**Background**

A regional health service lends walking aids from its rehabilitation stores. Many patients can stand and balance but tire within a few hundred metres, because their hips are weak. The service will tender for a battery-powered hip exoskeleton, worn round the pelvis, that helps both legs swing and push. Each unit passes from patient to patient and is fitted by a therapist.

**Goals**

- Torque at each hip: 12 N m peak, 4 N m lasting. Speed: up to 400 degrees a second, though not together with peak torque.
- Free movement of each leg: 115 degrees forward, 35 back and 40 outward.
- Fits waists of 800 to 1,000 mm. The hip width adjusts by at least 60 mm in all, by hand.
- Runs for 1.3 hours at a mean load of 35 W. The battery is changed without tools.
- Legs swing freely when power is off or fails.
- The wearer can cut the drives without relying on software.
- Pads and thigh fastenings come off without tools for washing. The legs fold in for storage.

**Constraints**

- Volume: 1,500 a year.
- Mass with battery: 3 kg at most.
- Width at the widest setting: 560 mm at most, so that the wearer can pass doors and sit in an armchair.
- Outdoor use, IP56 to IEC 60529, -10 to 45 °C.
- Battery: 14.4 V nominal, for the stores' 16.8 V lithium chargers, and safe to IEC 62133-2.
- The waist fastening takes the stores' 50 mm webbing.
- Production cost: 900 euros at most. The tender is scored on price and on cost of repair, so worn parts must be replaceable one by one.

---

**What the hip torque does to the frame**

The thigh pad sits 304 mm below and 62 mm ahead of the hip axis, a lever of 310 mm. At 12 N m it pushes with 12/0.310 = 39 N. Three load cases follow.

- The pad lies 116 mm inside the leg's hinge, so the leg is also twisted: 39 × 0.116 = 4.5 N m.
- With the thigh level, the pad pushes vertically, 304 + 151 mm ahead of the frame's cross bars. Each bar sees 12/0.304 × 0.455 = 18 N m of twist.
- With both hips at peak and both thighs level, the bars bring 36 N m to the wearer's back.

**Where the drives sit, and what else was weighed**

A housing on the lower back holds two bent bars. Each bar carries a drive pod at the hip, and a strut runs from the pod to the front of the thigh.

| Choice | Taken | Alternative | Why it loses |
|---|---|---|---|
| Drive position | At the hip | At the back, with cables | 12 N m on a pulley of 35 mm radius pulls 343 N, and the cable run changes by 35 mm with the width |
| Gearing | One stage, 9.3:1 | Two stages, about 50:1 | Rotor inertia felt by the leg grows by (50/9.3)² = 29 |
| Gear position | Inside the stator | Behind the motor | Adds roughly the motor's 13 mm to each side |
| Width lock | Cam clamp | Pin in holes | 0.4 mm of play over the bar's 14 mm flat is 1.6 degrees each way, or 10 mm at the pad |
| Strut | Forged aluminium | Moulded carbon | Lighter, but each one is laid up and cured; the cost limit decides |

**A motor with its gear inside**

The sun has 10 teeth, the planets 36 and the fixed ring 83, so the ratio is 1 + 83/10 = 9.3. The carrier is the output.

- Peak: the motor's 1.4 N m gives 13.0 N m before losses, so the gearing must reach 92% efficiency.
- Lasting: 0.46 N m gives 4.3 N m, which needs 94%.
- Speed: 400 degrees a second at the hip is 620 rpm at the motor.
- Heat: at 0.165 N m per root watt, 12 N m costs (12/9.3/0.165)² = 61 W in the winding, or 72 W at 92% efficiency.
- Supply: one drive gets 8 A × 14.4 V = 115 W. After 72 W of heat, 43 W is left, and 40 W of it passes the gearing. So peak torque is there only up to 40/12 = 3.3 rad/s, about 190 degrees a second.

Each planet pin carries 12,000/(3 × 9.4) = 426 N on a needle bearing. The sun floats in a loose spline, so the three planets share the load. Two 30 × 37 × 4 ball bearings stand 12 mm apart astride the planets. The pad's push acts 144 mm from the outer one and loads the inner one with 39 × 144/12 = 468 N.

There is no brake, so nothing locks an unpowered leg. Polyurethane bumpers stop the arm at 138 degrees forward and 41 back, just outside the working range of 130 and 40.

**Holding the width without play**

Each bar slides 35 mm in an extruded guide. A lever's cam pulls a rod with 750 N against disc springs. The jaw pivots on two screws, with the rod 34 mm and the bar's middle 17 mm above them, so the jaw presses with 1,500 N. If the load moves to the top of the bar's flat, 24 mm up, 1,060 N remains. Over the 14 mm flat that holds 15 N m before the bar tips in its play.

The bar is a 22 × 12 tube with a 1.5 mm wall. A blind slot for the stop screw is 2 mm deep, so an inner rib of 1.4 mm backs it and leaves 0.9 mm. The section stays closed, and shear there is 18,000/(2 × 206 × 0.9) = 49 MPa. By the open-tube formula a slot right through would give over 400 MPa, beyond 6061's yield.

**A leg that follows the thigh**

- A fore-and-aft pin below the drive lets the leg go 45 degrees out, and 90 in for storage. Its two bushes stand 20.1 mm apart. Each takes 39 × 277/20.1 = 540 N, which is 27 MPa on 5 × 4 mm.
- The output arm is 18 × 4 mm in 7075. It leans 3 degrees from the leg, which puts the pad 126 mm inside it: 39 × 126/(0.287 × 18 × 4²) = 59 MPa of shear.
- The strut is about 22 × 7 mm. Its twist over 200 mm moves the pad by about 2 mm.
- The pad turns 25 degrees each way on the strut's tip. An O-ring there gives light friction.

**Materials and processes at 1,500 a year**

| Pieces | Material | Process and what it asks |
|---|---|---|
| Rear housing, pod covers, inner plates, dock | PC-ABS | Injection moulding; draft, even walls |
| Battery shells | PC-ABS V0 | Injection moulding, welded |
| Bars, guide | 6061-T6 | Extrusion, the bars then bent as T4 and aged to T6, and milling; hard anodised to slide dry |
| Struts | 6061-T6 | Forging, with only the seats milled |
| Output arms, sockets, strut clamps | 7075-T6 | Milling |
| Hubs, bearing caps, rotor bells | 6061-T6 | Turning |
| Suns, planets | 16MnCr5 | Hobbing, case hardening |
| Ring gears | 42CrMo4 | Turning, broaching |
| Drive housings | A380 | Die casting; 2 degrees of draft |
| Thigh plates, saddles | PA6-GF30 | Injection moulding |
| Lumbar plate | 6061-T6 sheet | Laser cutting, tapping for the handle |
| Gasket, bungs | Silicone | Rubber moulding |
| Belt, straps, cuffs | Fabric | Cut flat, sewn |

Motors, bearings, cells, buckle, encoders, sealed plugs and vents are bought.

**Power, leads and the stop**

Four 21700 cells in series give 14.4 V × 5 Ah = 72 Wh and charge at 16.8 V. The protection board cuts off at 15 A, so only one drive at a time can draw its full 8 A. The battery slides into a dock on the belt under a strap with a magnetic tab.

A 4 mm harness runs through each bar to a sealed plug in the pod. A slack loop in the rear housing follows the width setting. No lead crosses the hip axis. The power button on the right pod reaches a controller that opens both drives' supply by itself. It is set to do so at the first press, since a stop that had to be held would let the drives push on meanwhile; only to switch on must the button be held.

**Keeping water out**

The rear housing has a silicone gasket with lips that wipe the bars. Each drive has an O-ring under its housing and a lip seal on the carrier. Bungs close the bars, and membrane vents level the pressure.

**Assembly and repair**

1. Each drive is built and closed on the bench.
2. Guide and main board go into the rear base. The bars slide in with their harnesses, then come stop screws and jaws.
3. The drives are screwed to the bars and plugged in. Pod covers follow.
4. The rear cover goes on, then springs, cam washers and levers.
5. Belt, lumbar plate, handle, dock, legs and battery come last.

A leg comes off with one screw and a pin. Cushions hold by hook tape, and the cuffs draw out from under bridges on the thigh plates.

**Check against the brief**

| Target | Verdict |
|---|---|
| 12 and 4 N m | To be tested; hangs on 92 and 94% gear efficiency |
| 400 degrees a second | To be tested |
| 115 forward, 35 back, 40 out | Met: 130, 40, 45 |
| Waist 800 to 1,000 mm | Met: strap cut for 700 to 1,100 |
| Hip width, 60 mm by hand | Met: 70 mm |
| 1.3 hours at 35 W | Met with new, warm cells: 72/35 = 2.1 hours. The run needs 1.3 × 35 = 46 Wh, which is all that 18650 cells of 3.2 Ah hold; the 21700 cells keep 36% in reserve for cold and age. The run at -10 °C is to be tested with aged cells. At the narrowest width the dock stays about 5 mm from the left side link |
| Tool-free battery change | Met: the tab lifts out of its keyhole, and the battery slides up by hand |
| Free swing without power | To be tested: no brake holds the leg, but the drive's drag is not measured |
| Stop without software | Not shown yet: the button's controller is meant to open the supply without code, but the board's circuit isn't in the model. It must be drawn, and the cut tested |
| Washing, folding | Washing met; each leg folds in by 90 degrees, both together to be tested. At equal hip angles they collide, as each pad reaches 252 mm in and the middle is at most 220 mm away; how far the angles must differ has to be worked out |
| 3 kg | To be weighed: budget 2.4 kg, estimate about 2.9 kg, of which the cells are 4 × 70 = 280 g |
| 560 mm wide | Met: about 506 mm at the widest |
| IP56, -10 to 45 °C, IEC 62133-2 | To be tested |
| 14.4 V, 50 mm webbing | Met: 4 × 3.6 V; the strap's way through the buckle is 54 mm wide |
| 900 euros | Not costed; forged struts, extruded profiles and bars and shoes common to both sides serve it, but the sum for 1,500 a year must be drawn up before release |
| Parts replaceable singly | Met for pads, cuffs, legs, battery and the handle, which four screws hold to the lumbar plate through the belt; missed for the straps and the buckle's socket, which are sewn to the belt. Screws must hold them instead. At the buckle's socket and the right side strap no plate lies behind the belt, and at the dock only its plastic backing does, so what the screws bite into has to be worked out, and their grip in the fabric and their pressure on the wearer are to be tested. The bumpers are glued to pins in the drive plate; with the inner plate off, a worn one can be cut from its pins and a new one glued on, which is to be tested |

Weak spots, which stay open:

- Metal struts, a metal lumbar plate and the 21700 cells put the mass estimate above my own budget and only about 0.1 kg under the limit. The missing screws and their backing come on top; if the whole then weighs over 3 kg, struts or plate must be lightened.
- A lumbar plate of 3 mm would see an estimated 180 MPa at 24 N m, so about 270 at 36 N m, close to 6061's yield. It is 4 mm thick, which gives 270 × (3/4)² = 152 MPa for about 25 g more; to be tested.
- With the thigh level, 18 N m exceeds the clamp's 15 N m in its weaker direction, so the bar may shift within its play. The rod must pull with at least 18,000/14 × 24/34 = 908 N, which takes stronger disc springs, and a cam and rod checked for them.
- The cuffs suit thighs of 400 to 540 mm only. Whether that covers the patients is a question to the health service, not yet answered.
- The stop shares the power button and acts at the first press, so a knock can cut the drives; how often it does is to be tested. The button stands 2 mm proud and needs a guarding rim, which the model lacks.

The model below doesn't have the screws for the straps and the buckle's socket yet. They must be made, the tests named here done, and the whole weighed, before release.

design.py (build123d, millimetres) builds the pieces and their assembly, and ends with product, the parts list, where each made piece names the folder of its shop programs. Its other words: bodies: what moves as one, the first standing still; joins: how the copies of a body hold; joints: a tree, each at 0 in the pose drawn; after: joints that move first; holds_by: the pair that keeps a setting, or hand, or load; cables: drawn only; order: each copy with the way it comes from, and how far; show: about six seconds of the product at work; stands: false if it is held, hung or bolted down; comes_out: pulls right out; in_place: wound, tied or threaded where it sits; limbs: a latch, tab or flap that bends as part of its piece; yearly: how many are made in a year; spec: the ratings, loads, sizes and flows of such a product; tolerances: datums, sizes and fits that matter, by piece. Part 1 of 5:

FILE: design.py
"""Hip exoskeleton. Left and right are the wearer's: left is +x, forward is -y."""

import math
from collections import namedtuple
from functools import cache

from build123d import *


# ---------------------------------------------------------------- skeleton
HIP_Z, HIP_X = 340, 195  # hip axis above the floor; the pod's slot from the middle
HIP_CANT = 3  # the outer end of the hip axis points up
STRIDE = 12
FLEXION, EXTENSION = 130, 40
FLEXION_STOP, EXTENSION_STOP = 138, 41  # the bumpers
TAIL_ANGLE = 28  # the pod's long axis rises to the rear
ARM_LENGTH, HINGE_OUT = 52.5, -0.5  # hip axis to abduction pin
SPREAD, FOLD = 45, 90  # abduction outward, folding inward
PAD_DOWN, PAD_FORWARD, PAD_IN, PAD_TILT = 251.5, 62, 116, 1.8
SWIVEL = 25
BAR_Y, BAR_Z = 151, 46.5  # the bars' straight ends, from the hip axis
NARROWER, WIDER = 12, 23  # travel of each bar

# ---------------------------------------------------------------- rear housing (X across, Y up, Z back from the seam)
CASE = [(-87, -11, 26), (87, -11, 26), (97, 79, 13), (-97, 79, 13)]
CASE_WALL, BASE_WALL, CASE_DRAFT = 2, 3.4, 2  # the base's side wall is thicker, for the gasket's groove
BASE_DEPTH, SEAM_GAP = 13, 0.8
SEAM_LIP, GASKET_ROOM, GASKET_SECTION = 0.5, 1.8, (1.2, 2.3)  # the rims step back behind their outer lips
SEAM_FENCE = (1.2, 1.2)  # the groove's inner wall stands up inside the cover: thick, top
SHOULDER_Z, SHOULDER_BEVEL, HUMP_Z, HUMP_HALF = 20, 5, 31, 59
HUMP_FACETS = [((0, 66), 90, 45), ((0, 12), -90, 27), ((42, 44), 18, 27), ((42, 44), -17, 27), ((-42, 44), 162, 27), ((-42, 44), 197, 27)]  # point, facing, slope
CROSS_Y, EMBOSS = 38, 0.8
CROSS = [(19, 0, 1), (27.5, 12.5, 2), (20, 25.5, 2), (11.5, 25.5, 2), (5.5, 11, 2)]  # a quarter of the raised X
CASE_SCREWS = [(-70, 7), (70, 7), (44, 69), (-44, 69)]
FOOT_X, FOOT_Z, FOOT_D, FOOT_LENGTH, FOOT_STEM = 53.5, -6.5, 11, 11, 5
VENT_ANGLE, VENT_Z, VENT_D = -35, 8, 5
LEAD_HOLE, LEAD_HOLE_D, LEAD_SEAT_D, LEAD_T, LEAD_APART = (-72.5, 71.3), 7, 9, 2, 2.2
COLLAR_WALL, COLLAR_SQUEEZE, COLLAR_FROM, COLLAR_TO = 1.5, 0.3, 89.5, 96.5
COLLAR_PLAY, WIPER_X, WIPER_W, WIPER_SQUEEZE = 0.3, 91.5, 0.8, 0.3
MAIN_BOARD, MAIN_BOARD_Y, MAIN_BOARD_Z = (108, 34, 1.6), 13, -1.5
MAIN_BOARD_HOLES = [(-50, -13), (50, -13), (-24, 3), (24, 3)]
INLET_PLUG, HARNESS_PLUG, BRAKE_PLUG, PLUG_PITCH = (-49, 3.5), (11, 10), (48, -3.5), 3
BRAKE_RESISTOR, BRAKE_SCREW, BRAKE_OHMS = (10.4, 16.3, 3.2), (30, 64.8), 4.7  # TO-220
BOSS_D, PILOT_D, WELL_D, WELL_FLOOR = 6.2, 2.3, 6.4, 2  # for tapping screws 2.9
SMALL_BOSS_D, SMALL_PILOT_D = 4.8, 1.75  # for tapping screws 2.2

# ---------------------------------------------------------------- bars and their lock
BAR_H, BAR_T, BAR_WALL, BAR_CORNER = 22, 12, 1.5, 4
BAR_RIB, RIB_RELIEF, STOP_SLOT_DEPTH = (5.6, 1.4, 0.5), 3, 2  # inside the rear wall: wide, high, radius; how far it is milled back for the bung
BAR_FROM, BAR_BEND_X, BAR_BEND_R, BAR_END_Y = 13, 112, 62, 55
BAR_SCREWS_Y, BAR_HOLE = (61.5, 77.5), 4.3
TICK_FROM, TICK_PITCH, TICK_COUNT, TICK_LENGTHS, TICK_W, TICK_DEPTH = 76, 5, 8, (4, 8), 1, 0.2
STOP_X, STOP_SLOT_W, HARNESS_NOTCH, BAR_LEAD_IN = 52, 3.2, (11, 11), 0.6  # the slot stays behind the collar's lips at every width
HARNESS_D, HARNESS_DROP, BUNG_LENGTH, BUNG_FLANGE = 4, 5, 2.5, 1
GUIDE_HALF, GUIDE_H, GUIDE_T, GUIDE_PLAY, BAR_SEAT = 86.5, 27, 19, 0.4, 0.03  # the bar lies at the front and the floor of the bore
GUIDE_FLANGE_Y, GUIDE_FLANGE_T, EAR_Y, EAR_FROM, EAR_GAP = 19.5, 4.5, 69, 56, 3.4
JAW_W, JAW_T, JAW_FOOT, JAW_RELIEF, JAW_SCREWS = 28, 4, 24.5, 0.7, (16, 29.5)  # screws: apart, height
GUIDE_WINDOW, FLANGE_GAPS, BRAKE_EAR = (28, 12, 4), [(-52.5, 13), (0, 66), (52.5, 13)], 10  # gaps: middle, length
GUIDE_SCREWS = [(-40, 27), (40, 27), (-81, 63.5), (81, 63.5)]
LUMBAR_SCREWS = [(-74, 25), (74, 25), (-61.5, 64.3), (61.5, 64.3)]  # the upper two lie under the cushion
SPACER = (4.3, 7, 6)  # bore, outside, length
LEVER_X, LEVER_Y, LEVER_Z = 72, 63.5, 28
CAM_R, CAM_THROW, CAM_PAST, BARREL_D, LEVER_W, FORK_W, FORK_TO = 7, 0.8, 10, 8, 15, 5.4, 8
LEVER_LENGTH, LEVER_T, LEVER_OPEN = 64, 3.5, 188
LEVER_LOOP, LEVER_EYE = (45, 19, 9.5), (45, 12, 4.4)  # middle, half length, half width
WASHER_D, WASHER_HEAD, WASHER_STEM = 16, 4, 9
ROD_HEAD, ROD_SINK, ROD_PAST, ROD_THREAD, ROD_KEY = (8.5, 2.4), (9, 2.5), 5, 12, (2.5, 3)
ROD_SEAL = (6.6, 1.3)  # the seat of the O-ring on the rod
DISC, DISC_FITTED, DISC_WASHER = (5.2, 15, 0.7), 0.85, (5.3, 10, 1)  # disc springs 1.25 high when free, between washers ISO 7089
WASHER_GROOVE, GROOVE_LAND = (15, 1.3), 0.9  # across and wide, for an O-ring 15 x 1, which stays under the lead-in when the lever is open
WASHER_BORE, WASHER_LEAD_IN, WASHER_COLLAR = 16.5, (1.1, 18, 0.3), (19.4, 16.5)  # lead-in: long, angle, radius; the collar inside the cover: across, lower end
SLEEVE_WALL, SLEEVE_LENGTH, SLEEVE_ANGLE, SLEEVE_COLLAR = 3, 21, 16, (0.7, 3.5)  # collar: high, long
SHOE_LENGTH, SHOE_LOW, SHOE_HIGH, SHOE_LIP = 29, 28, 57, (7, 3)
SHOE_HOLE = {3: (6.5, 8), 4: (13, 16)}  # tapped and drilled depth
SHOE_SCREWS = [(x, y) for x in (60.5, 69.5, 78.5) for y in (33, 53.5)]

# ---------------------------------------------------------------- pod (X back, Y up, Z out from the slot)
POD_R = 42.5
POD = [(0, 0, POD_R), (60, 24, 34), (89, 55.5, 6), (50, 41.5, 20)]
POD_WALL, POD_DRAFT, POD_SEAM = 1.8, 1.5, -7.5
NOTCH_DRAFT = 3  # the sides of notches lean so much, where the mould's halves shut on each other
SLOT_FROM, SLOT_TO = 98, -26
SOCKET_NOTCH = (-39, 4.5)  # from that angle on the slot is so much wider, for the socket at the rear stop
DOME_R, DOME_TOP, DOME_AT = 210, 34.4, 15
BEVEL_Z, BEVEL_ANGLE, BEVEL = 19, 30, [(0, 0, 42), (75, 0, 39)]
TAIL_FACETS = [((94.5, 40), -2, 9.3, 31), ((70, 61), 90, 8, 50), ((85, 1), -42, 13, 40)]  # point, facing, wall height, slope
POD_CROSS = [(10, 6, 2), (-16, 8, 1), (-13, 16, 2), (26, 15, 3), (44, 23, 3), (66, 20, 1), (41, 5, 3)]  # half of the raised X
BADGE_AT, BADGE_R = (73, 1), 17
COVER_SCREWS = [(67, 0), (83, 21), (49, 53)]
INNER_FACETS, INNER_DEEPEST = [(17.5, 0.1, 0.115), (19.7, 0.1, 0.22)], 30.5  # depth on the axis, and how it grows back and up
INNER_BEVEL, INNER_PANEL, PANEL_SUNK = 1.5, (68, 22, 2, 42, 32), 0.4
STRIP_Z, STRIP_W, STRIP_T, STRIP_RIB, STRIP_PAST = 10.5, 12, 1.4, (5, 0.9), 10
BUTTONS_AT, BUTTONS_Z, BUTTON_PITCH, BUTTON_D, BUTTON_PROUD = 45, 4, 13, 10.8, 2
BUTTON_FLANGE, BUTTON_PLAY, SWITCH_W, SWITCH_H, SWITCH_STEM, SWITCH_TRAVEL = (12.4, 0.8), 0.1, 5.2, 1.5, (2, 1.1), 0.25
BOSS_LENGTH, BOSS_RISE, BOSS_TOP, BOSS_BLEND = 34, 5, 13.5, (2, 1.2)  # blend: at its foot, round its top
BUTTON_BOARD, BUTTON_BOARD_Y, BUTTON_LEAD_Y, BOOT_SKIN, BOOT_WALL = (29, 16, 1, 5.5), 0.7, 5.9, 0.4, 1.1
FIN = [(22, 38, 0), (71, 38, 0), (62, 59, 3), (31, 59, 3)]  # along and above the pod's upper side
FIN_T, LENS_AT, LENS_T, LENS_SUNK, BEZEL = 5.2, (46.5, 52.4), 1, 0.3, (1.9, 1.6)  # bezel: wide, high
LENS = [(-4.5, -16.5, 1), (4.6, -13, 2), (4.6, 13, 2), (-4.5, 16.5, 1)]  # up and along the fin
DISPLAY, DISPLAY_LEAD_D = (7, 20, 2.6), 1.8
LINK_SCREWS, LINK_INSERT, LINK_INSERT_HOLE, STRAP_WASHER = [(32.5, 50.2), (60.5, 50)], 3, (4, 4.2), (3.2, 9, 0.8)
LINK_PULL, LINK_ROOT_T, LINK_T, LINK_SKIN, LINK_BEVEL = 35, 4.4, 5.5, 2.7, 1.8
LINK_PLAN = [(44, 0, 0), (57, 0, 22), (90, -47, 0)]  # outer face of the ribbed side link, from its root
LINK = [(6, 50.8, 2), (38, 63.5, 6), (77, 65, 8), (95, 76, 3), (89, 90, 3), (72, 89, 20), (46, 78, 6), (3.5, 60, 2)]  # seen along its draw
LINK_SPUR = [(48, 66.6, 0.4), (76, 67.4, 3), (86, 74, 0.6), (73, 71, 12)]  # the raised point along its lower edge
CELL_PITCH, CELL_RIB, CELL_SKEW = (8, 7), 1.2, 12
SENSOR_SEAT, SENSOR_SPAN, SENSOR_ANGLE, SENSOR_PEG, SENSOR_PEG_SPAN = -10.3, 22, -49, (2, 1.4), 10

# ---------------------------------------------------------------- hip drive (about Z, on the pod's Z)
MODULE, SUN_TEETH, PLANET_TEETH, RING_TEETH = 0.4, 10, 36, 83
SUN_SHIFT, PLANET_SHIFT, SUN_TIP, RING_TIP, BACKLASH = 0.8, -0.26, 5.25, 32.4, 0.02  # the ring's gaps are shifted as the planets' teeth are
RATIO = 1 + RING_TEETH / SUN_TEETH
PLANET_ORBIT = MODULE * (RING_TEETH - PLANET_TEETH) / 2
PLATE_IN, PLATE_OUT = -1.3, 1.7
PLATE = [(0, 0, 40.2), (67, 0, 5), (83, 21, 5), (80, 53, 5), (49, 52.5, 5)]
PLATE_WINDOWS = [(69.5, 43, 14), (71, 17, 13)]  # the drive's leads pass the second
BREATHER_AT, BREATHER_HOLE, BREATHER = (44, -16), 2, (8, 0.3)
HUB_D, HUB_FLANGE_D, HUB_FLANGE_Z, HUB_TOP, HUB_PCD = 40, 56, 5, 20.8, 50
MAIN_BEARING, ROTOR_BEARING, NEEDLES = (30, 37, 4), (6, 10, 2.5), (3, 6.5, 6)  # 6706, MR106, HK0306
MAIN_BEARING_Z, ROTOR_BEARING_Z = (0.6, 12.6), (13.2, 16.7)
SEAL = (32, 35, 1.8)
RING_Z, RING_W, RING_RELIEF, KEY_D, KEY_LENGTH = 4.6, 7.6, 0.4, 2, 2.5
WAVE_WASHER = (34.6, 36.8, 0.4)  # as it lies pressed flat; 0.7 high when free
PLANET_Z, PLANET_W, SUN_Z, SUN_W, SUN_STUB, STUB_D, SPLINE_BORE, SPLINE_PLAY = 5, 7.2, 4.7, 7.9, 6, 4.4, 3.8, 0.03
CARRIER_FACE, CARRIER_WEB, POST_TOP, POST_D, POST_ORBIT, PILOT, COLLAR_TOP = -1.8, 4.8, 12.4, 5, 12.1, 10, 17.6
SHIM_T, SUN_RELIEF, SUN_WASHER = 0.2, (6.1, 0.7), (3, 6, 0.5)
OUTPUT_PCD, OUTPUT_DOWELS, PIN_Z, PIN_LENGTH, PRESS_HOLE, SLIP_HOLE = 24, (60, 300), 1.4, 13.8, 2.98, 3.03
DOWEL_HOLE, POST_HOLE, COVER_SINK = 4.5, (5.8, 7), (4.1, 2.1)
CAP_Z, CAP_WEB, CAP_BOSS_D, CAP_SKIRT_D, CAP_THREAD, CAP_PITCH, THREAD_Z, SPANNER_HOLE = 18.1, 19.9, 12, 34.4, 38, 0.5, 17.4, 3
SHAFT_SEAT, SHAFT_TOP, BELL_Z, BELL_GROOVE = 12, 22.1, 20.5, (33.4, 41.4, 0.7)  # the rims of hub and cap stand in the groove
STATOR_D, STATOR_Z, STACK, COIL_END, STATOR_TEETH = 59, 7, 10, 1.7, 18
ROTOR_D, IRON_D, AIR_GAP, ROTOR_Z, ROTOR_TOP, POLES = 65.6, 63, 0.3, 6.5, 18.4, 20
MAGNET_D, MAGNET_T = 6, 2
HOUSING = [(0, 0, 35.5), (50, -13, 10), (50, 13, 10)]
HOUSING_WALL, HOUSING_DRAFT, HOUSING_TOP, HOUSING_FLANGE = 1.4, 2, 27.3, (4.1, 2.2)
HOUSING_BEVEL, HOUSING_BEVEL_Z = [(0, 0, 35.5), (45, 0, 32.5)], 19.9
HOUSING_SCREWS = [(x, s * y) for x, y in [(-32.4, 18.7), (-3.9, 37.2), (34.8, 29.4), (58.4, 21.4)] for s in (1, -1)]
LUG_D, LUG_TOP, HOUSING_HOLE = 4.8, 9, (3.8, 5)  # tapped and drilled depth
GROOVE_INSET, GROOVE_W, GROOVE_DEPTH, CORD = 0.7, 1.5, 0.75, 1
DRIVE_BOARD, DRIVE_BOARD_Z, DRIVE_BOARD_T = [(0, 0, 18.5), (47, -9.5, 9), (47, 9.5, 9)], 24.3, 1.2
BLISTER, BLISTER_RISE = (18.5, 12, 2.5, 43.4), 1.5  # over the wires' solder joints
THERMAL_PAD = (12, 23, 0.5, 23.5)  # along, across, thick, middle
GUARD_R, GUARD_WALL, GUARD_HALF, GUARD_TOP, GUARD_FOOT, GUARD_GATE = 33.8, 1.2, 54, 18, 4.5, (15, 5.6)
GROMMET_Z, GROMMET_HOLE, SIGNAL_D, PHASE_D = 12, 10, 2.4, 1.8
GROMMET_BORES = {"harness": (-1.9, 0, HARNESS_D), "sensors": (2, -1.7, SIGNAL_D), "buttons": (2, 1.7, SIGNAL_D)}
PHASE_PLUG, PHASE_PLUG_X = (12, 22, 5.2), 46
LINE_PLUGS, LINE_PLUG_Y = {"harness": (54, 9, 28), "sensors": (38, 6.5, 24), "buttons": (45.5, 6.5, 24)}, -6  # where along the tail, across, long
DRIVE_BOARD_HOLES = [(-13, 0), (30, -14.5), (30, 14.5)]
DRIVE_PLUGS = {"harness": (45.7, 0), "phases": (37.7, 0), "thermistor": (48.6, 11.6), "sensors": (37.4, -12.8), "buttons": (46.3, -12.5)}
BUMPER_R, BUMPER_ANGLE, BUMPER_T, BUMPER_SCALLOP = (27.8, 39.3), 64, 5, (47, 7.4)  # scallop: angle from the arm, across
STOP_PIN, STOP_PIN_HOLE, STOP_PIN_ORBIT, STOP_PIN_ANGLES, STOP_PIN_SEAT = (5, 14), 4.98, 31, (39, 55), (5.2, 7.8)  # angles from the arm at its stop

# ---------------------------------------------------------------- leg (X down, Y back, Z out)
ARM_T, ARM_R, ARM_W = 4, 26, 18
ARM_TAPER, ARM_RAMP = (37, 45.5, 12), (41.3, 5.5)  # from, to, radius of its corners; where it begins to thicken, radius
ARM_HOLES = (19.5, 7)  # how far out, diameter
EYE_R, EYE_W, HEEL = 5.3, 16, 3.5
PIN_D, PIN_PLAY, PIN_HEAD = 5, 0.03, (8, 1.2)
BUSH = (5.06, 6, 4, 10, 0.5)  # bore, outside, length, flange
SOCKET_R, SOCKET_W, SOCKET_LENGTH, SOCKET_HEAD, FORK_GAP, BRIDGE = 6.3, 24.5, 44.5, 9.5, 17.1, 5.65
SOCKET_ROOT = 4.2
TAB_T, TAB_Z, TAB_SCREWS, TAB_HOLE, TAB_RUN_OUT, TAB_RIDGE = 6.5, -2.9, (20, 38), 4.3, 5.5, 57
CLAMP_W, CLAMP_FROM, CLAMP_T, CLAMP_RISE, CLAMP_STEPS, CLAMP_WAIST = 18, 13, 4.7, 1.5, (23.5, 34.5), 14
STRUT = [  # down, out, forward, width, thickness, twist
    (45, 0.4, 0, 23, 8.6, 4), (52, 0.2, 0, 22.8, 8.3, 5.3), (72, -0.8, 0, 22, 7.5, 9), (98, -2.7, 1, 22, 7, 12), (122, -5.3, 5, 22, 7, 14), (146, -10, 12, 22, 7, 18),
    (170, -15.7, 21, 22, 7, 22), (193, -22, 30, 22, 7, 25), (211, -28, 39, 22, 7, 27), (224, -34, 45, 22, 7, 30), (235, -41.5, 51, 22, 7.5, 38),
    (245, -53, 56, 23, 8, 56), (250, -64, 59, 25, 8, 74), (252, -73, 61, 26, 9, 86), (252.4, -80, 62, 19, 11, 90), (252.4, -87, 62, 12.8, 12.6, 90)]
STRUT_ROUND = 0.46  # its edges' radius, as a part of its thickness
TIP_D, TIP_FROM, TIP_TO, TIP_PLAY, TIP_STOCK, JOURNAL_FROM = 12, -31, 19, 0.1, 1, -14
TIP_RING_X, TIP_RING_CORD, TIP_RING_GROOVE = 6.5, 1.5, (14.4, 2.1)  # across and wide
TIP_CAP = (14, 15.5, 21)  # across, from, to
CROSS_PIN_D, CROSS_PIN_HOLE, CROSS_PIN_LENGTH, CROSS_PIN_END, PIN_SLOT = 3, 3.1, 14, -8.4, (3.4, 9.6)
THIGH_PLATE, THIGH_R, THIGH_T, THIGH_FACE, THIGH_BEVEL = (113, 76, 16), 135, 2.4, -6.2, (4, 1)
STRAP_SLOT, STRAP_SLOT_X = (57, 10.5), 43.5
STRAP_BRIDGE = (8, 62, 3)  # behind each slot: wide, long, thick
SADDLE, SADDLE_T, SADDLE_SCREWS = (26, 44, 8), 2.4, (14.5, 30)
SADDLE_INSERT, SADDLE_INSERT_HOLE = 6, (5, 7)
CUFF_T, CUFF_W, CUFF_ARC, CUFF_CORNERS, CUFF_SIDE, CUFF_LINK, TONGUE, CLOSURE = 2.5, 56, 43, (18, 15), 75, 2, 38, (78, 25, 1.5)
CUFF_WAIST = (52, 56, 80)  # under the bridges: wide, and from where to where it widens
THIGH_PAD, THIGH_PAD_T, PAD_NOTCH_X = (126, 84, 18), 10.5, 54

# ---------------------------------------------------------------- belt and battery
BELT_T, BELT_W, BELT_BACK, BELT_FRONT, BELT_FLAT = 2.5, 50, 138, -37, 80
LUMBAR_BEND = (52, 64)
LUMBAR_EDGE = [(60, -11), (76, -8), (88, -1), (97, 11), (108, 35), (117, 53), (128, 67), (139, 76)]
BELT_TOP, BELT_RISE, BELT_SAG = 135, 8, (0, 2, 6, 6, 4, 2)  # its upper edge at the back; it climbs toward the buckle
RIGHT_RUN, LEFT_RUN = ((-115, 13, 128), 35, 0), ((121.5, 25, 128), 24, 8)  # a point, turn inward, lean
RIGHT_CORNERS, LEFT_CORNERS = (52, 50), (20, 30)
BUCKLE_Z, BUCKLE_H, BUCKLE_T, BUCKLE_FROM, BUCKLE_SPLIT, BUCKLE_TO = 134.5, 67, 10, -53, 19.5, 47
WEB_T, WEB_GAP, LEFT_LAP = 1.2, 0.1, 38  # the waist strap
END_BAR, WRAP_BAR = (41.5, 0, 1.5), (2.9, 2)  # the ladder lock: its end bar's edge (x, z, r) and the bar that the strap wraps (z, r)
COIL_FROM, COIL_TO, COIL_TURNS, KEEPER = 55, 94, 6, (12, 0.8)  # the strap's tail, in half turns
LUMBAR_PLATE_T, CUSHION_T, CUSHION_HOLE, LEAD_W, PLUG_HOLE = 4, 6, 6, 7, 12
LUMBAR_WINDOWS = [[(66, 0, 14), (66, 46, 14), (36, 62, 14)], [(28, 80, 12), (70, 110, 6), (70, 122, 5)]]  # their left halves; the first lies before the radio's aerial
HANDLE_SPAN, HANDLE_RISE, HANDLE_Z, HANDLE_MIDDLE, HANDLE_SECTION = 68, 59, 120, 3.9, (9.5, 7)
HANDLE_ROOT_TOP = 123
HANDLE_SCREWS, HANDLE_SEAT = [(s * HANDLE_SPAN, y) for s in (1, -1) for y in (90, 102)], (5.6, 8.2)  # the seat of their heads: height, across
HANDLE_PATCH, PATCH_T = [(-30, 81, 5), (29, 81, 5), (29, 103, 8), (7, 121, 1), (-7, 121, 1), (-30, 103, 8)], 2
STRAP_T, STRAP_BEND_R, STRAP_END = 1.6, 4, (22, 43, 43.2, 54, 60)  # its lower end on the fin: from, to, lower edge, bend at from and at to
STRAP_TOP_RIGHT, STRAP_FOLD = [(-26, 17), (49, 9)], 8  # along the run and above its point
STRAP_TOP_LEFT, STRAP_KNEE = [(-22, 36), (2, 36)], (-8, -7, 30)  # on the dock
DOCK_W, DOCK_T, DOCK_H, DOCK_FRONT_H, DOCK_WALL, DOCK_CORNERS = 99.2, 33.8, 84, 44, 1.8, (4, 11)
DOCK_DROP, DOCK_RISE, DOCK_FLANGE, DOCK_SWEEP, SWEEP_FOOT, DOCK_CHAMFER = 38, 6, 9, 12, 9.4, 4
NOTCH_Y, NOTCH_D, NOTCH_NECK = 30, 24, 20.5
NOTCH_RIM, NECK_EYES, NECK_EYE = (1.3, 0.5), (13.2, 41.2), (1.6, 4.6)  # rim: wide, high; eye: hole, boss
RAIL_X, RAIL_W, RAIL_T, DOCK_SCREWS_Y = 30, 7, 2, (5.5, 69)
BACKING, BACKING_T, BACKING_WINDOW, BACKING_WELL = (70, 74, 5), 2, (40, 30, 6, 0, 47), (6.2, 1.6)
DOCK_PLUG, DOCK_PLUG_X, DOCK_SOCKET, LEAD_RUN, LEAD_ROOF = (10.2, 5.2, 1), 17.5, (3.1, 8.5, 12.5), [(26, 22), (42, 24)], 1.5  # XT30; its socket's mouth, floor and back; the lead's way
DOCK_PAD, DOCK_PAD_R, DOCK_PAD_TAIL = (78, 76, 10), 11, (11, 58, 84)  # tail: lower edge, upper edge, end
DOCK_PANEL = (52, 0.4)  # sunk in the back wall, between the screws: wide, deep
DRAIN_X, DRAIN_D = 20, 3
PACK_Y, PACK_TOP, PACK_WALL, PACK_PLAY, PACK_LIP, PACK_ROUND = 10, 99.4, 1.6, 0.25, 1.2, 1.5
CELL_D, CELL_LENGTH, CELL_NUB, CELL_PLAY, CELL_SPACING, CELL_Y, CELL_Z = 21.3, 70.6, 0.2, 0.35, 21.7, 26, 16.4  # 21700 with a flat top
BEAD, BEAD_Y, BEAD_PADS = (2.4, 6), 50, (-25.6, -7.4)  # the cells' thermistor
PACK_BOARD, PACK_BOARD_Y = (85, 19, 1.2), 18.5
PACK_PADS = [(-32.7, 3), (-29, -6.5), (5, -6.5), (21.8, -6.5), (32.7, 3)]  # the leads from the cells, minus first
CONTACTS, BLADE_PITCH = (22, 10), 3.5
TAB_STRAP_W, TAB_STRAP_T, LATCH_PROUD, LATCH_TOP, LATCH_LAP, LATCH_MAGNET = 20, 1.2, 1.4, 90, 10, (12, 2)
LATCH_D, LATCH_OPEN, LATCH_LIP = 22.5, 160, (12, 6, 3.2, 1.6)  # lip: wide, beyond the disc, off the dock at its end, thick
RIB_ROOT = 0.5  # the radius at the foot of a moulded rib
CLEARANCE = {2: 2.2, 3: 3.4, 4: 4.5, 5: 5.5}
PITCH = {2: 0.4, 3: 0.5, 4: 0.7, 5: 0.8}

# ---------------------------------------------------------------- what follows from them
GUIDE_FRONT, GUIDE_REAR, GUIDE_TOP = -GUIDE_T / 2, GUIDE_T / 2, BAR_Z + GUIDE_H / 2
GUIDE_BACK, JAW_FACE = (GUIDE_T - BAR_T) / 2 + BAR_SEAT - GUIDE_PLAY, BAR_T / 2 + BAR_SEAT
BAR_END_X = BAR_BEND_X + BAR_BEND_R
INSERT_LENGTH = sum(BAR_SCREWS_Y) - 2 * (BAR_END_Y + BUNG_LENGTH)  # its holes lie alike from both ends
LEVERS = [(s * LEVER_X, LEVER_Y) for s in (-1, 1)]
WASHER_TOP = LEVER_Z - CAM_R - CAM_THROW * math.cos(math.radians(CAM_PAST))
GROOVE_Z = WASHER_TOP - WASHER_HEAD + GROOVE_LAND + WASHER_GROOVE[1] / 2
DISC_Z = JAW_FACE + JAW_T + DISC_WASHER[2]
WASHER_FOOT = DISC_Z + 2 * DISC_FITTED + DISC_WASHER[2]
ARM_IN = CARRIER_FACE - ARM_T
PACK_SEAM = DOCK_FLANGE + PACK_PLAY

FRAME = Pos(0, 0, HIP_Z)
REAR = FRAME * Plane((0, BAR_Y, 0), (-1, 0, 0), (0, 1, 0)).location
POD_PLACE = FRAME * Pos(HIP_X, 0, 0) * Rot(0, -HIP_CANT, 0) * Plane.YZ.location
DRIVE = POD_PLACE * Rot(0, 0, TAIL_ANGLE)
ARM = POD_PLACE * Rot(0, 0, -90 - STRIDE)
HINGE = Pos(ARM_LENGTH, 0, HINGE_OUT)
LEG = ARM * HINGE * Rot(0, HIP_CANT, 0)
TIP = Pos(PAD_DOWN, -PAD_FORWARD, -PAD_IN) * Rot(0, PAD_TILT, 0) * Plane((0, 0, 0), (0, 0, -1), (0, -1, 0)).location
PAD = LEG * TIP
BAR = FRAME * Pos(0, BAR_Y, BAR_Z) * Rot(-90, 0, 0)
LEVER = FRAME * Plane((LEVER_X, BAR_Y + LEVER_Z, LEVER_Y), (0, 0, -1), (0, 1, 0)).location


# ================================================================ drawing aids
def polar(r, degrees, z=0):
    return Vector(r * math.cos(math.radians(degrees)), r * math.sin(math.radians(degrees)), z)


def xy(point):
    return point.X, point.Y


def tan(degrees):
    return math.tan(math.radians(degrees))


def facing(a, b):
    """The direction, in degrees, in which the tangent from circle a to circle b looks outward."""
    return math.degrees(math.atan2(b[1] - a[1], b[0] - a[0]) - math.acos((a[2] - b[2]) / math.dist(a[:2], b[:2])))


def hull(circles, inset=0):
    """The face inside a taut line that runs anticlockwise round circles (x, y, r); a negative r is a hollow corner."""
    circles = [(x, y, r - inset) for x, y, r in circles]
    ways = [facing(a, b) for a, b in zip(circles, circles[1:] + circles[:1])]
    edges = []
    for k, (x, y, r) in enumerate(circles):
        come, go, (nx, ny, nr) = ways[k - 1], ways[k], circles[(k + 1) % len(circles)]
        turn = (go - come) % 360 if r > 0 else -((come - go) % 360)
        if r:
            edges.append(Edge.make_three_point_arc(*(Vector(x, y) + polar(r, come + turn * f) for f in (0, 0.5, 1))))
        edges.append(Edge.make_line(Vector(x, y) + polar(r, go), Vector(nx, ny) + polar(nr, go)))
    return Face(Wire(edges))


def outline(corners, inset=0):
    """A polygon with rounded corners (x, y, radius), drawn in by inset."""
    if sum(a[0] * b[1] - b[0] * a[1] for a, b in zip(corners, corners[1:] + corners[:1])) < 0:
        corners = corners[::-1]
    points, circles = [Vector(*c[:2]) for c in corners], []
    for k, corner in enumerate(corners):
        come, go = (points[k] - points[k - 1]).normalized(), (points[(k + 1) % len(points)] - points[k]).normalized()
        side = math.copysign(1, come.cross(go).Z)
        r = side * max(corner[2] - side * inset, 0.2) if len(corner) > 2 and corner[2] else 0
        centre = points[k] + Vector(0, 0, 1).cross(come + go) / (1 + come.dot(go)) * (inset + r)
        circles.append((centre.X, centre.Y, r))
    return hull(circles)


def oblong(w, h, r=0, x=0, y=0):
    return [(x - w / 2, y - h / 2, r), (x + w / 2, y - h / 2, r), (x + w / 2, y + h / 2, r), (x - w / 2, y + h / 2, r)]


def sector(r, start, end):
    """The corners of a fan about the origin that reaches at least to r, for less than a half turn."""
    return [(0, 0), *(tuple(polar(1.5 * r, a))[:2] for a in (start, (start + end) / 2, end))]


def prism(shape, sizes, z0, z1, inset=0, draft=0, on=Plane.XY):
    """An outline or hull from z0 to z1; with draft it narrows toward z1."""
    ends = [(z0, inset), (z1, inset + abs(z1 - z0) * tan(draft))]
    if not draft:
        return on * Solid.extrude(Pos(0, 0, z0) * shape(sizes, inset), (0, 0, z1 - z0))
    return on * Solid.make_loft([Pos(0, 0, z) * shape(sizes, i).outer_wire() for z, i in ends], ruled=True)


def peg(d, z0, z1, at=(0, 0), draft=0, on=Plane.XY):
    """A round boss or hole, d across at z0; with draft it narrows toward z1."""
    plane, height = Plane((*at, z0), (1, 0, 0), (0, 0, z1 - z0)), abs(z1 - z0)
    return on * (Solid.make_cone(d / 2, d / 2 - height * tan(draft), height, plane) if draft else Solid.make_cylinder(d / 2, height, plane))


def pilot(d, z0, z1, at):
    """The cored hole for a tapping screw, which enters at z0."""
    return peg(d + 0.1, z0, z1, at, 0.55)


def countersink(size, z, way, at=(0, 0), on=Plane.XY):
    """The seat of an ISO 10642 head in the face at z; way points into the piece."""
    d = 2.24 * size
    return peg(d, z, z + way * (d - size) / 2, at, 45, on)


def slope(point, z, looks, angle, inset=0):
    """A facet through point at height z that falls by angle toward the direction looks."""
    return Plane(Vector(*point, z), z_dir=polar(math.sin(math.radians(angle)), looks, math.cos(math.radians(angle)))).offset(-inset)


def below(solid, *planes):
    for plane in planes:
        solid = solid.split(plane, Keep.BOTTOM)
    return solid


def rounded(room, wall, mouth=(0, 0, -1)):
    """The room in a moulded shell, which opens toward mouth, with its corners rounded by half the wall"""
    room = room.solid()
    rim, faces = room.faces().sort_by(Axis((0, 0, 0), mouth))[-1].edges(), room.faces()
    beside = {edge: [face.normal_at(edge @ 0.5) for face in faces if edge in face.edges()] for edge in room.edges() if edge not in rim}
    return room.fillet(wall / 2, [edge for edge, normals in beside.items() if normals[0].get_angle(normals[-1]) > 10])


def chamfered(points):
    """The corners (r, z, chamfer) of a turned section as plain points."""
    out = []
    for k, (r, z, *size) in enumerate(points):
        near = [Vector(*points[n % len(points)][:2]) - Vector(r, z) for n in (k - 1, k + 1)]
        out += [(r + v.X / v.length * size[0], z + v.Y / v.length * size[0]) for v in near] if size else [(r, z)]
    return out


def section(points):
    """Half the section of a round piece, to be revolved about Z."""
    return Plane.XZ * Face(Wire.make_polygon(chamfered(points)))


def ring_section(bore, outside, z0, z1, chamfer=0.2):
    return [(bore / 2, z0, chamfer), (outside / 2, z0, chamfer), (outside / 2, z1, chamfer), (bore / 2, z1, chamfer)]


def gear(teeth, tip, root, shift=0, thinner=BACKLASH, first=0):
    """Involute teeth of 20 degrees between two diameters; the first tooth stands at that angle."""
    pressure, pitch = math.radians(20), MODULE * teeth / 2
    base, involute = pitch * math.cos(pressure), lambda a: math.tan(a) - a
    half = (MODULE * (math.pi / 2 + 2 * shift * math.tan(pressure)) - thinner) / (2 * pitch) + involute(pressure)
    low = max(base, root / 2)
    flank = [(r, math.degrees(half - involute(math.acos(min(base / r, 1))))) for r in (low + (tip / 2 - low) * f for f in (0, 0.45, 1))]
    edges = []
    for k in range(teeth):
        a, step = first + 360 * k / teeth, 360 / teeth
        up, down = [polar(r, a - w) for r, w in flank], [polar(r, a + w) for r, w in flank[::-1]]
        feet = [polar(root / 2, a + w) for w in (-flank[0][1], flank[0][1], step / 2, step - flank[0][1])]
        edges += [Edge.make_three_point_arc(*up), Edge.make_line(up[-1], down[0]), Edge.make_three_point_arc(*down), Edge.make_three_point_arc(*feet[1:])]
        if low > root / 2:
            edges += [Edge.make_line(feet[0], up[0]), Edge.make_line(down[-1], feet[1])]
    return Face(Wire(edges))


Bend = namedtuple("Bend", "zone start way angle radius length")


class Band:
    """Flat stock with rolled bends. Zone 0 of the blank lies on plane, and each bend leads from a zone to a new one."""

    def __init__(self, plane, thickness):
        self.plane, self.t, self.places, self.bends = plane, thickness, [plane.location], []

    def bend(self, zone, start, way, angle, radius):
        self.bends.append(Bend(zone, start, way, angle, radius, math.radians(abs(angle)) * (radius + self.t / 2)))
        self.places.append(self.carried(self.bends[-1], 1))
        return len(self.bends)

    def turn(self, zone, straight, angle, radius, side=1):
        """A bend across the blank, so far on from where the zone begins."""
        begin = self.bends[zone - 1].start.X + side * self.bends[zone - 1].length if zone else 0
        return self.bend(zone, Vector(begin + side * straight, 0), Vector(side, 0), angle, radius)

    def onto(self, zone, plane, radius, toward):
        """The bend that lays the rest of the blank on that plane."""
        local = Plane(self.places[zone].inverse() * plane.location)
        lean = Vector(local.z_dir.X, local.z_dir.Y)
        up = lean.dot(Vector(toward)) < 0
        way, angle = lean.normalized() * (-1 if up else 1), math.degrees(math.acos(local.z_dir.Z))
        crease = lean * local.z_dir.dot(local.origin) / lean.length**2
        return self.bend(zone, crease - way * (radius + self.t * up) * tan(angle / 2), way, angle if up else -angle, radius)

    def carried(self, bend, part):
        centre = bend.start + Vector(0, 0, self.t + bend.radius if bend.angle > 0 else -bend.radius)
        swing = Location((0, 0, 0), bend.way.cross(Vector(0, 0, 1)), bend.angle * part)
        return self.places[bend.zone] * Location(centre) * swing * Location(-centre - bend.way * bend.length * part)

    def flat(self, zone, point):
        """Where a point beside a zone lies on the blank."""
        local = (self.places[zone].inverse() * Pos(point)).position
        return local.X, local.Y

    def formed(self, blank):
        parts = []
        for zone, place in enumerate(self.places):
            limits = [Plane(b.start, z_dir=b.way) for b in self.bends if b.zone == zone]
            limits += [Plane(b.start + b.way * b.length, z_dir=-b.way) for b in self.bends[zone - 1:zone] if zone]
            parts.append(place * Solid.extrude(below(blank, *limits).face(), (0, 0, self.t)))
        for bend in self.bends:
            along, count, rulings = bend.way.cross(Vector(0, 0, 1)), max(int(abs(bend.angle) / 10), int(bend.length / 6), 4), []
            for k in range(count + 1):
                middle = bend.start + bend.way * bend.length * k / count
                ends = sorted((Vector(v) for v in (blank & Edge.make_line(middle - along * 999, middle + along * 999)).vertices()), key=along.dot)
                lift = Vector(0, 0, self.t)
                rulings.append(self.carried(bend, k / count) * Wire.make_polygon([ends[0], ends[-1], ends[-1] + lift, ends[0] + lift]))
            parts.append(Solid.make_loft(rulings))
        return parts[0].fuse(*parts[1:], tol=1e-3).solid()


def other_side(place):
    """The right-hand place that answers a left-hand one, for a piece that is symmetric, or mirrored, about its XZ plane."""
    plane, flip = Plane(place), lambda v: Vector(-v.X, v.Y, v.Z)
    return Plane(flip(plane.origin), flip(plane.x_dir), flip(plane.z_dir)).location


def both(*places):
    return [*places, *map(other_side, places)]


def right_hand(piece):
    with BuildPart() as part:
        add(piece)
        mirror(about=Plane.XZ, mode=Mode.REPLACE)
    return part.part


# ================================================================ rear housing
ACROSS = Plane.YZ  # sections of what runs across the housing: (up, back)
CASE_CORNER = (CASE[1][0] - CASE[1][2] * tan(45 - math.degrees(math.atan2(CASE[2][0] - CASE[1][0], CASE[2][1] - CASE[1][1])) / 2), CASE[1][1] + CASE[1][2])
VENT = Plane(Vector(*CASE_CORNER, VENT_Z) + polar(CASE[1][2] - VENT_Z * tan(CASE_DRAFT), VENT_ANGLE), (0, 0, 1), polar(1, VENT_ANGLE))
FEET = [Plane((s * FOOT_X, CASE[0][1] + abs(FOOT_Z) * tan(CASE_DRAFT), FOOT_Z), (1, 0, 0), (0, -1, 0)) for s in (1, -1)]


def bar_way(grow, x0, x1):
    return prism(outline, oblong(BAR_H, BAR_T, BAR_CORNER, BAR_Z), x0, x1, -grow, on=ACROSS)


def bar_notches():
    return [bar_way(COLLAR_WALL, s * (COLLAR_FROM - 1), s * (COLLAR_TO + 5)) for s in (1, -1)]


def along_seam(outer, inner, z0, z1):
    """A ring that follows the case's outline, between two insets."""
    return Solid.extrude(Pos(0, 0, z0) * (outline(CASE, outer) - outline(CASE, inner)).face(), (0, 0, z1 - z0))


def gasket_room():
    return along_seam(SEAM_LIP, BASE_WALL - SEAM_FENCE[0], -GASKET_ROOM / 2, GASKET_ROOM / 2)


def screw_well(at, floor, mouth, wall):
    """A sunk seat for a tapping screw: the post, and what is cut from it."""
    way = math.copysign(1, mouth - floor)
    post = peg(WELL_D + 2 * wall, floor, mouth, at, -0.7)
    return post, [peg(WELL_D, floor + way * WELL_FLOOR, mouth + way, at, -0.7), peg(3.2, floor - way, mouth, at)]


def base_skin(inset=0):
    rise = (SEAM_FENCE[1] + 1) * bool(inset)
    return prism(outline, CASE, rise - SEAM_GAP / 2, min(inset, CASE_WALL) - BASE_DEPTH, inset - rise * tan(CASE_DRAFT), CASE_DRAFT)


@cache
def make_rear_base():
    floor = CASE_WALL - BASE_DEPTH
    with BuildPart() as base:
        add(base_skin())
        fillet(base.edges().group_by(Axis.Z)[0], 1.5)
        add(along_seam(BASE_WALL - SEAM_FENCE[0], BASE_WALL + 1, -SEAM_GAP / 2, SEAM_FENCE[1]))
        add(rounded(base_skin(BASE_WALL), CASE_WALL, (0, 0, 1)), mode=Mode.SUBTRACT)
        add([*bar_notches(), gasket_room()], mode=Mode.SUBTRACT)
        for spots, d in ((GUIDE_SCREWS, 8), (LUMBAR_SCREWS, SPACER[1] + 3.5)):  # pads under the bar guide
            add([peg(d, GUIDE_FRONT, floor - 0.5, at, -2) for at in spots])
        for at in GUIDE_SCREWS:
            add([peg(CLEARANCE[3], -BASE_DEPTH, 0, at), countersink(3, -BASE_DEPTH, 1, at)], mode=Mode.SUBTRACT)
        for at in LUMBAR_SCREWS:
            add(peg(SPACER[1] + 0.2, -BASE_DEPTH, 0, at), mode=Mode.SUBTRACT)
        for x, y in MAIN_BOARD_HOLES:
            add(peg(SMALL_BOSS_D, MAIN_BOARD_Z, floor - 0.5, (x, y + MAIN_BOARD_Y), -1))
            add(pilot(SMALL_PILOT_D, MAIN_BOARD_Z, floor, (x, y + MAIN_BOARD_Y)), mode=Mode.SUBTRACT)
        for at in CASE_SCREWS:
            post, holes = screw_well(at, -SEAM_GAP / 2, -BASE_DEPTH, 1.4)
            add(post)
            add(holes, mode=Mode.SUBTRACT)
        add([peg(LEAD_HOLE_D, -BASE_DEPTH, floor, LEAD_HOLE), peg(LEAD_SEAT_D, floor, floor + CASE_WALL, LEAD_HOLE, -3) & base_skin(BASE_WALL)], mode=Mode.SUBTRACT)
        add([peg(FOOT_STEM, 1, -BASE_WALL - 1, on=foot) for foot in FEET], mode=Mode.SUBTRACT)
    return base.part


def hump_skin(inset=0):
    rim = prism(outline, oblong(2 * HUMP_HALF, CASE[2][1] - CASE[1][1] - 3, 3 + inset / 2, 0, (CASE[2][1] + CASE[1][1]) / 2), 5, HUMP_Z - inset, inset, 4)
    return below(rim, *(slope(point, HUMP_Z, looks, angle, inset) for point, looks, angle in HUMP_FACETS))


def shoulder_skin(inset=0):
    start, edge = SEAM_GAP / 2 - bool(inset), SHOULDER_Z - SHOULDER_BEVEL - inset * tan(22.5)
    levels = [(start, inset + (start - SEAM_GAP / 2) * tan(CASE_DRAFT)), (edge, inset + edge * tan(CASE_DRAFT)), (SHOULDER_Z - inset, inset + edge * tan(CASE_DRAFT) + SHOULDER_Z - inset - edge)]
    return Solid.make_loft([Pos(0, 0, z) * outline(CASE, i).outer_wire() for z, i in levels], ruled=True)


def rear_cover_skin(inset=0):
    return shoulder_skin(inset).fuse(hump_skin(inset))


def washer_bore():
    """The cam washer's O-ring runs in it. The lead-in is wider than the ring and has both edges rounded, to ISO 3601-2"""
    (length, angle, blend), r = WASHER_LEAD_IN, WASHER_BORE / 2
    mouth = r + length * tan(angle)
    half = [(0, WASHER_COLLAR[1]), (r, WASHER_COLLAR[1]), (r, SHOULDER_Z - length, blend), (mouth, SHOULDER_Z, blend), (mouth + 1, SHOULDER_Z), (mouth + 1, SHOULDER_Z + 1), (0, SHOULDER_Z + 1)]
    return Solid.revolve(Plane.XZ * outline(half), 360, Axis.Z)

@cache
def make_rear_cover(vent=True):
    half = [(x, CROSS_Y - y, r) for x, y, r in CROSS[:0:-1]] + [(x, CROSS_Y + y, r) for x, y, r in CROSS]
    with BuildPart() as cover:
        add(rear_cover_skin())
        add(prism(outline, half + [(-x, y, r) for x, y, r in half[::-1]], HUMP_Z - 0.2, HUMP_Z + EMBOSS, -0.2, 35))
        add([rounded(skin(CASE_WALL), CASE_WALL) for skin in (shoulder_skin, hump_skin)], mode=Mode.SUBTRACT)
        add([*bar_notches(), gasket_room()], mode=Mode.SUBTRACT)
        for at in CASE_SCREWS:
            add(peg(BOSS_D, -SEAM_GAP / 2, HUMP_Z, at, -0.5) & rear_cover_skin(CASE_WALL / 2) + peg(BOSS_D + 1, -1, 1, at))
            add(pilot(PILOT_D, -SEAM_GAP / 2, 12.6, at), mode=Mode.SUBTRACT)
        with Locations(*LEVERS):
            add(peg(*WASHER_COLLAR, SHOULDER_Z - CASE_WALL * 3 / 4, draft=-3))
            add(washer_bore(), mode=Mode.SUBTRACT)
        if vent:
            add(peg(VENT_D, 1, -CASE_WALL - 1, on=VENT), mode=Mode.SUBTRACT)
    return cover.part


def collar_bore(side):
    """It touches the bar by two lips, which stand half a pitch of the ticks apart, so that a tick never lies under both."""
    lips = [bar_way(COLLAR_WALL, side * (x - WIPER_W / 2), side * (x + WIPER_W / 2)) - bar_way(-WIPER_SQUEEZE, -2 * COLLAR_TO, 2 * COLLAR_TO) for x in (WIPER_X, WIPER_X + TICK_PITCH / 2)]
    return bar_way(COLLAR_PLAY, side * (COLLAR_FROM - 1), side * COLLAR_TO).cut(*lips)


@cache
def make_seam_gasket():
    """Silicone of 30 Shore A, squeezed by a fifth in the base's groove; the lips of its collars wipe both bars, dry"""
    width, height = GASKET_SECTION
    with BuildPart() as gasket:
        add(along_seam(SEAM_LIP + 0.15, SEAM_LIP + 0.15 + width, -height / 2, height / 2))
        for s in (1, -1):
            add(bar_way(COLLAR_WALL + COLLAR_SQUEEZE, s * COLLAR_FROM, s * COLLAR_TO))
            add(collar_bore(s), mode=Mode.SUBTRACT)
    return gasket.part


@cache
def make_foot():
    r, stem, barb = FOOT_D / 2, 1.1 * FOOT_STEM / 2, -BASE_WALL  # the stem is a tenth thicker than its hole, which it seals
    with BuildPart() as foot:
        with BuildSketch(Plane.XZ):
            with BuildLine():
                Polyline((0, FOOT_LENGTH), (0, barb - 2.5), (stem - 0.5, barb - 2.5), (stem + 0.7, barb - 0.5), (stem + 0.7, barb), (stem, barb), (stem, 0), (r + 0.7, 0), (r, 2), (r, FOOT_LENGTH - r))
                RadiusArc((r, FOOT_LENGTH - r), (0, FOOT_LENGTH), -r)
            make_face()
        revolve(axis=Axis.Z)
    return foot.part


@cache
def make_main_board():
    with BuildPart() as board:
        with BuildSketch():
            RectangleRounded(*MAIN_BOARD[:2], 3)
            with Locations(*MAIN_BOARD_HOLES):
                Circle(1.35, mode=Mode.SUBTRACT)
        extrude(amount=MAIN_BOARD[2])
    return board.part


# ================================================================ bars and their lock
def guide_section():
    """The extruded profile, as (up, back): a sleeve for the bars, a flange below and two ears above."""
    low, gap, aside = 2 * BAR_Z - GUIDE_TOP, EAR_GAP / 2, GUIDE_PLAY / 2 - BAR_SEAT
    rim = [(GUIDE_FLANGE_Y, GUIDE_FRONT, 0.5), (EAR_Y, GUIDE_FRONT, 0.5), (EAR_Y, -gap, 0.5), (GUIDE_TOP, -gap, 0), (GUIDE_TOP, gap, 0), (EAR_Y, gap, 0.5), (EAR_Y, GUIDE_REAR, 0.5),
           (low, GUIDE_REAR, 7), (low, GUIDE_FRONT + GUIDE_FLANGE_T, 1), (GUIDE_FLANGE_Y, GUIDE_FRONT + GUIDE_FLANGE_T, 0.5)]
    return outline(rim) - outline(oblong(BAR_H + GUIDE_PLAY, BAR_T + GUIDE_PLAY, BAR_CORNER - 0.5, BAR_Z + aside, aside))


def flange_gaps():
    return [outline(oblong(length, 24, 4.2, x, BAR_Z - GUIDE_H / 2 - 12.5)) for x, length in FLANGE_GAPS]


def ear_gaps():
    """Where the ears are milled off; a piece of them stays for the brake resistor."""
    return [(-EAR_FROM, BRAKE_SCREW[0] - BRAKE_EAR / 2), (BRAKE_SCREW[0] + BRAKE_EAR / 2, EAR_FROM)]


JAW_ROOM = [(GUIDE_FLANGE_Y, JAW_FACE - JAW_RELIEF), (GUIDE_TOP, 0)]  # the guide's ends are milled off above and behind these
JAW_SPOTS = [(side * LEVER_X + s * JAW_SCREWS[0] / 2, JAW_SCREWS[1]) for side in (-1, 1) for s in (-1, 1)]


@cache
def make_bar_guide():
    """Each end is open at the back, where a jaw presses the bar against the front wall"""
    with BuildPart() as guide:
        extrude(ACROSS * guide_section(), GUIDE_HALF, both=True)
        for start, end in ear_gaps():
            with Locations((start, GUIDE_TOP, 0)):
                Box(end - start, 20, 30, align=(Align.MIN, Align.MIN, Align.CENTER), mode=Mode.SUBTRACT)
        extrude(flange_gaps(), GUIDE_T, both=True, mode=Mode.SUBTRACT)
        for y, z in JAW_ROOM:
            with Locations((GUIDE_HALF, y, z), (-GUIDE_HALF, y, z)):
                Box(2 * (GUIDE_HALF - EAR_FROM), EAR_Y, GUIDE_T, align=(Align.CENTER, Align.MIN, Align.MIN), mode=Mode.SUBTRACT)
        add(prism(outline, oblong(*GUIDE_WINDOW, 0, BAR_Z), 0, GUIDE_REAR), mode=Mode.SUBTRACT)
        for s in (1, -1):
            add([peg(d, GUIDE_FRONT, GUIDE_FRONT + depth, (s * LEVER_X, LEVER_Y)) for d, depth in (ROD_SINK, (CLEARANCE[5], GUIDE_T))], mode=Mode.SUBTRACT)
        add([peg(3, 0, GUIDE_REAR, at) for at in ((STOP_X, BAR_Z), (-STOP_X, BAR_Z), BRAKE_SCREW)], mode=Mode.SUBTRACT)
        add([peg(3, GUIDE_FRONT, 0, at) for at in GUIDE_SCREWS + JAW_SPOTS] + [peg(4, GUIDE_FRONT, 0, at) for at in LUMBAR_SCREWS], mode=Mode.SUBTRACT)
    return guide.part


def jaw_blank():
    with BuildSketch() as blank:
        add(outline(oblong(JAW_W, EAR_Y - JAW_FOOT, 4, 0, (EAR_Y + JAW_FOOT) / 2)))
        with Locations((0, LEVER_Y)):
            Circle(CLEARANCE[5] / 2, mode=Mode.SUBTRACT)
        with Locations(*((s * JAW_SCREWS[0] / 2, JAW_SCREWS[1]) for s in (1, -1))):
            Circle(CLEARANCE[3] / 2, mode=Mode.SUBTRACT)
    return blank.face()


@cache
def make_clamp_jaw():
    """The two screws at its foot are set until it lies flat on the bar, whatever size that has; the pull rod then presses it on with 1100 to 1500 N, dry"""
    with BuildPart() as jaw:
        extrude(jaw_blank(), JAW_T, dir=(0, 0, 1))
    return jaw.part


def bar_ticks():
    return [(TICK_FROM + k * TICK_PITCH, TICK_LENGTHS[k % 2]) for k in range(TICK_COUNT)]


def bar_bore(play=0):
    """The extruded tube's inside, as (up, back). Its rib floors the stop slot, so that the section stays closed where the jaw takes the hip's torque"""
    (wide, high, r), wall = BAR_RIB, BAR_T / 2 - BAR_WALL
    plain = oblong(BAR_H - 2 * BAR_WALL, 2 * wall, BAR_CORNER - BAR_WALL)
    return outline([*plain[:3], (wide / 2, wall, r), (wide / 2, wall - high, r), (-wide / 2, wall - high, r), (-wide / 2, wall, r), plain[3]], play)


def bar_section():
    return (outline(oblong(BAR_H, BAR_T, BAR_CORNER)) - bar_bore()).face()


def bung_seat():
    """At the pod's end the rib is milled away"""
    return Pos(BAR_END_X, 0, BAR_END_Y - BAR_Y) * outline(oblong(BAR_T, BAR_H, BAR_CORNER), BAR_WALL)


def stop_slot():
    """It is blind, and the stop screw runs in it"""
    with BuildSketch(Plane.XY.offset(BAR_T / 2)) as slot:
        with Locations((STOP_X + (NARROWER - WIDER) / 2, 0)):
            SlotOverall(NARROWER + WIDER + 3, STOP_SLOT_W)
    return slot.sketch


def harness_notch():
    """The harness enters by it when both bars are pushed right in"""
    return Pos(0, 0, BAR_T / 2) * outline(oblong(2 * HARNESS_NOTCH[0], HARNESS_NOTCH[1], 4, BAR_FROM))


@cache
def make_bar():
    """X outward, Z back; the ticks stand on the middle line, so that one bar serves both sides"""
    reach = BAR_Y - BAR_END_Y
    with BuildPart() as bar:
        with BuildLine(Plane.XZ) as path:
            FilletPolyline((BAR_FROM, 0), (BAR_END_X, 0), (BAR_END_X, -reach), radius=BAR_BEND_R)
        with BuildSketch(ACROSS.offset(BAR_FROM)):
            add(bar_section())
        sweep(path=path.line)
        chamfer(bar.faces().sort_by(Axis.X)[0].outer_wire().edges(), BAR_LEAD_IN)
        extrude(stop_slot(), -STOP_SLOT_DEPTH, mode=Mode.SUBTRACT)
        extrude(harness_notch(), BAR_WALL + BAR_RIB[1] + 0.5, dir=(0, 0, -1), mode=Mode.SUBTRACT)
        extrude(bung_seat(), RIB_RELIEF, dir=(0, 0, 1), mode=Mode.SUBTRACT)
        with BuildSketch(Plane.XY.offset(BAR_T / 2)):
            for x, length in bar_ticks():
                with Locations((x, 0)):
                    SlotOverall(length, TICK_W, rotation=90)
        extrude(amount=-TICK_DEPTH, mode=Mode.SUBTRACT)
        add([peg(BAR_HOLE, BAR_END_X - BAR_T, BAR_END_X + BAR_T, (0, y - BAR_Y), on=ACROSS) for y in BAR_SCREWS_Y], mode=Mode.SUBTRACT)
    return bar.part


BUNG = FRAME * Plane((BAR_END_X, BAR_END_Y, BAR_Z), (0, 0, 1), (0, 1, 0)).location
INSERTS = [BUNG, other_side(BUNG) * Pos(0, 0, INSERT_LENGTH + 2 * BUNG_LENGTH) * Rot(180, 0, 0)]  # the right one goes in end for end, with its groove on the rib


@cache
def make_bar_bung():
    """It shuts the bar round the harness, against water from the pod's slot"""
    with BuildPart() as bung:
        with BuildSketch():
            RectangleRounded(BAR_H - 1, BAR_T - 1, BAR_CORNER - 0.5)
        extrude(amount=-BUNG_FLANGE)
        add(prism(outline, oblong(BAR_H, BAR_T, BAR_CORNER), 0, BUNG_LENGTH, BAR_WALL - 0.3, 4))
        with Locations((-HARNESS_DROP, 0)):
            Hole(HARNESS_D / 2, 2 * BUNG_LENGTH)
    return bung.part


def insert_section():
    channel = hull([(-BAR_H, 0, HARNESS_D / 2 + 0.2), (-HARNESS_DROP, 0, HARNESS_D / 2 + 0.2)])
    return (bar_bore(0.1) - channel).face()


@cache
def make_bar_insert():
    """It fills the bar where the shoe's screws clamp it, and leaves a channel for the harness"""
    with BuildPart() as filler:
        extrude(Pos(0, 0, BUNG_LENGTH) * insert_section(), INSERT_LENGTH, dir=(0, 0, 1))
        add([peg(CLEARANCE[4], -BAR_T, BAR_T, (0, y - BAR_END_Y), on=Plane.XZ) for y in BAR_SCREWS_Y], mode=Mode.SUBTRACT)
    return filler.part


def grommet(hole, wall, bores):
    """It snaps through a wall from z = 0, and is squeezed onto the leads in its bores (x, y, d)"""
    r = hole / 2
    with BuildPart() as part:
        revolve(section([(0, -1), (r + 1, -1), (r + 1, 0), (r + 0.25, 0), (r + 0.25, wall), (r + 0.6, wall), (r - 0.2, wall + 1.2), (0, wall + 1.2)]), Axis.Z)
        add([peg(d, -1, wall + 2, (x, y)) for x, y, d in bores], mode=Mode.SUBTRACT)
    return part.part


@cache
def make_lead_grommet():
    return grommet(LEAD_HOLE_D, CASE_WALL, [(s * LEAD_APART / 2, 0, LEAD_T) for s in (1, -1)])


SLEEVE = BAR * Pos(BAR_BEND_X, 0, -BAR_BEND_R) * Rot(0, -SLEEVE_ANGLE, 0) * Pos(BAR_BEND_R - 0.45, 0, 0)
SLEEVE_BORE = oblong(BAR_T + 0.5, BAR_H, BAR_CORNER)


def sleeve_mouth():
    return slope((0, 0), -SLEEVE_LENGTH / 2 - 0.8, 0, SLEEVE_ANGLE)


@cache
def make_bar_sleeve():
    with BuildPart() as sleeve:
        add(prism(outline, SLEEVE_BORE, -SLEEVE_LENGTH, SLEEVE_LENGTH / 2, -SLEEVE_WALL - 0.6, 2))
        chamfer(sleeve.edges().group_by(Axis.Z)[-1], 1.2)
        add(below(prism(outline, SLEEVE_BORE, -SLEEVE_LENGTH, 0, -SLEEVE_WALL - 0.6 - SLEEVE_COLLAR[0], 2), sleeve_mouth().offset(SLEEVE_COLLAR[1])))
        add(prism(outline, SLEEVE_BORE, -SLEEVE_LENGTH, SLEEVE_LENGTH / 2, -0.15, 0.5), mode=Mode.SUBTRACT)
        split(bisect_by=sleeve_mouth())
    return sleeve.part


SHOE_Y = sum(BAR_SCREWS_Y) / 2
SHOE = FRAME * Pos(0, SHOE_Y, 0)
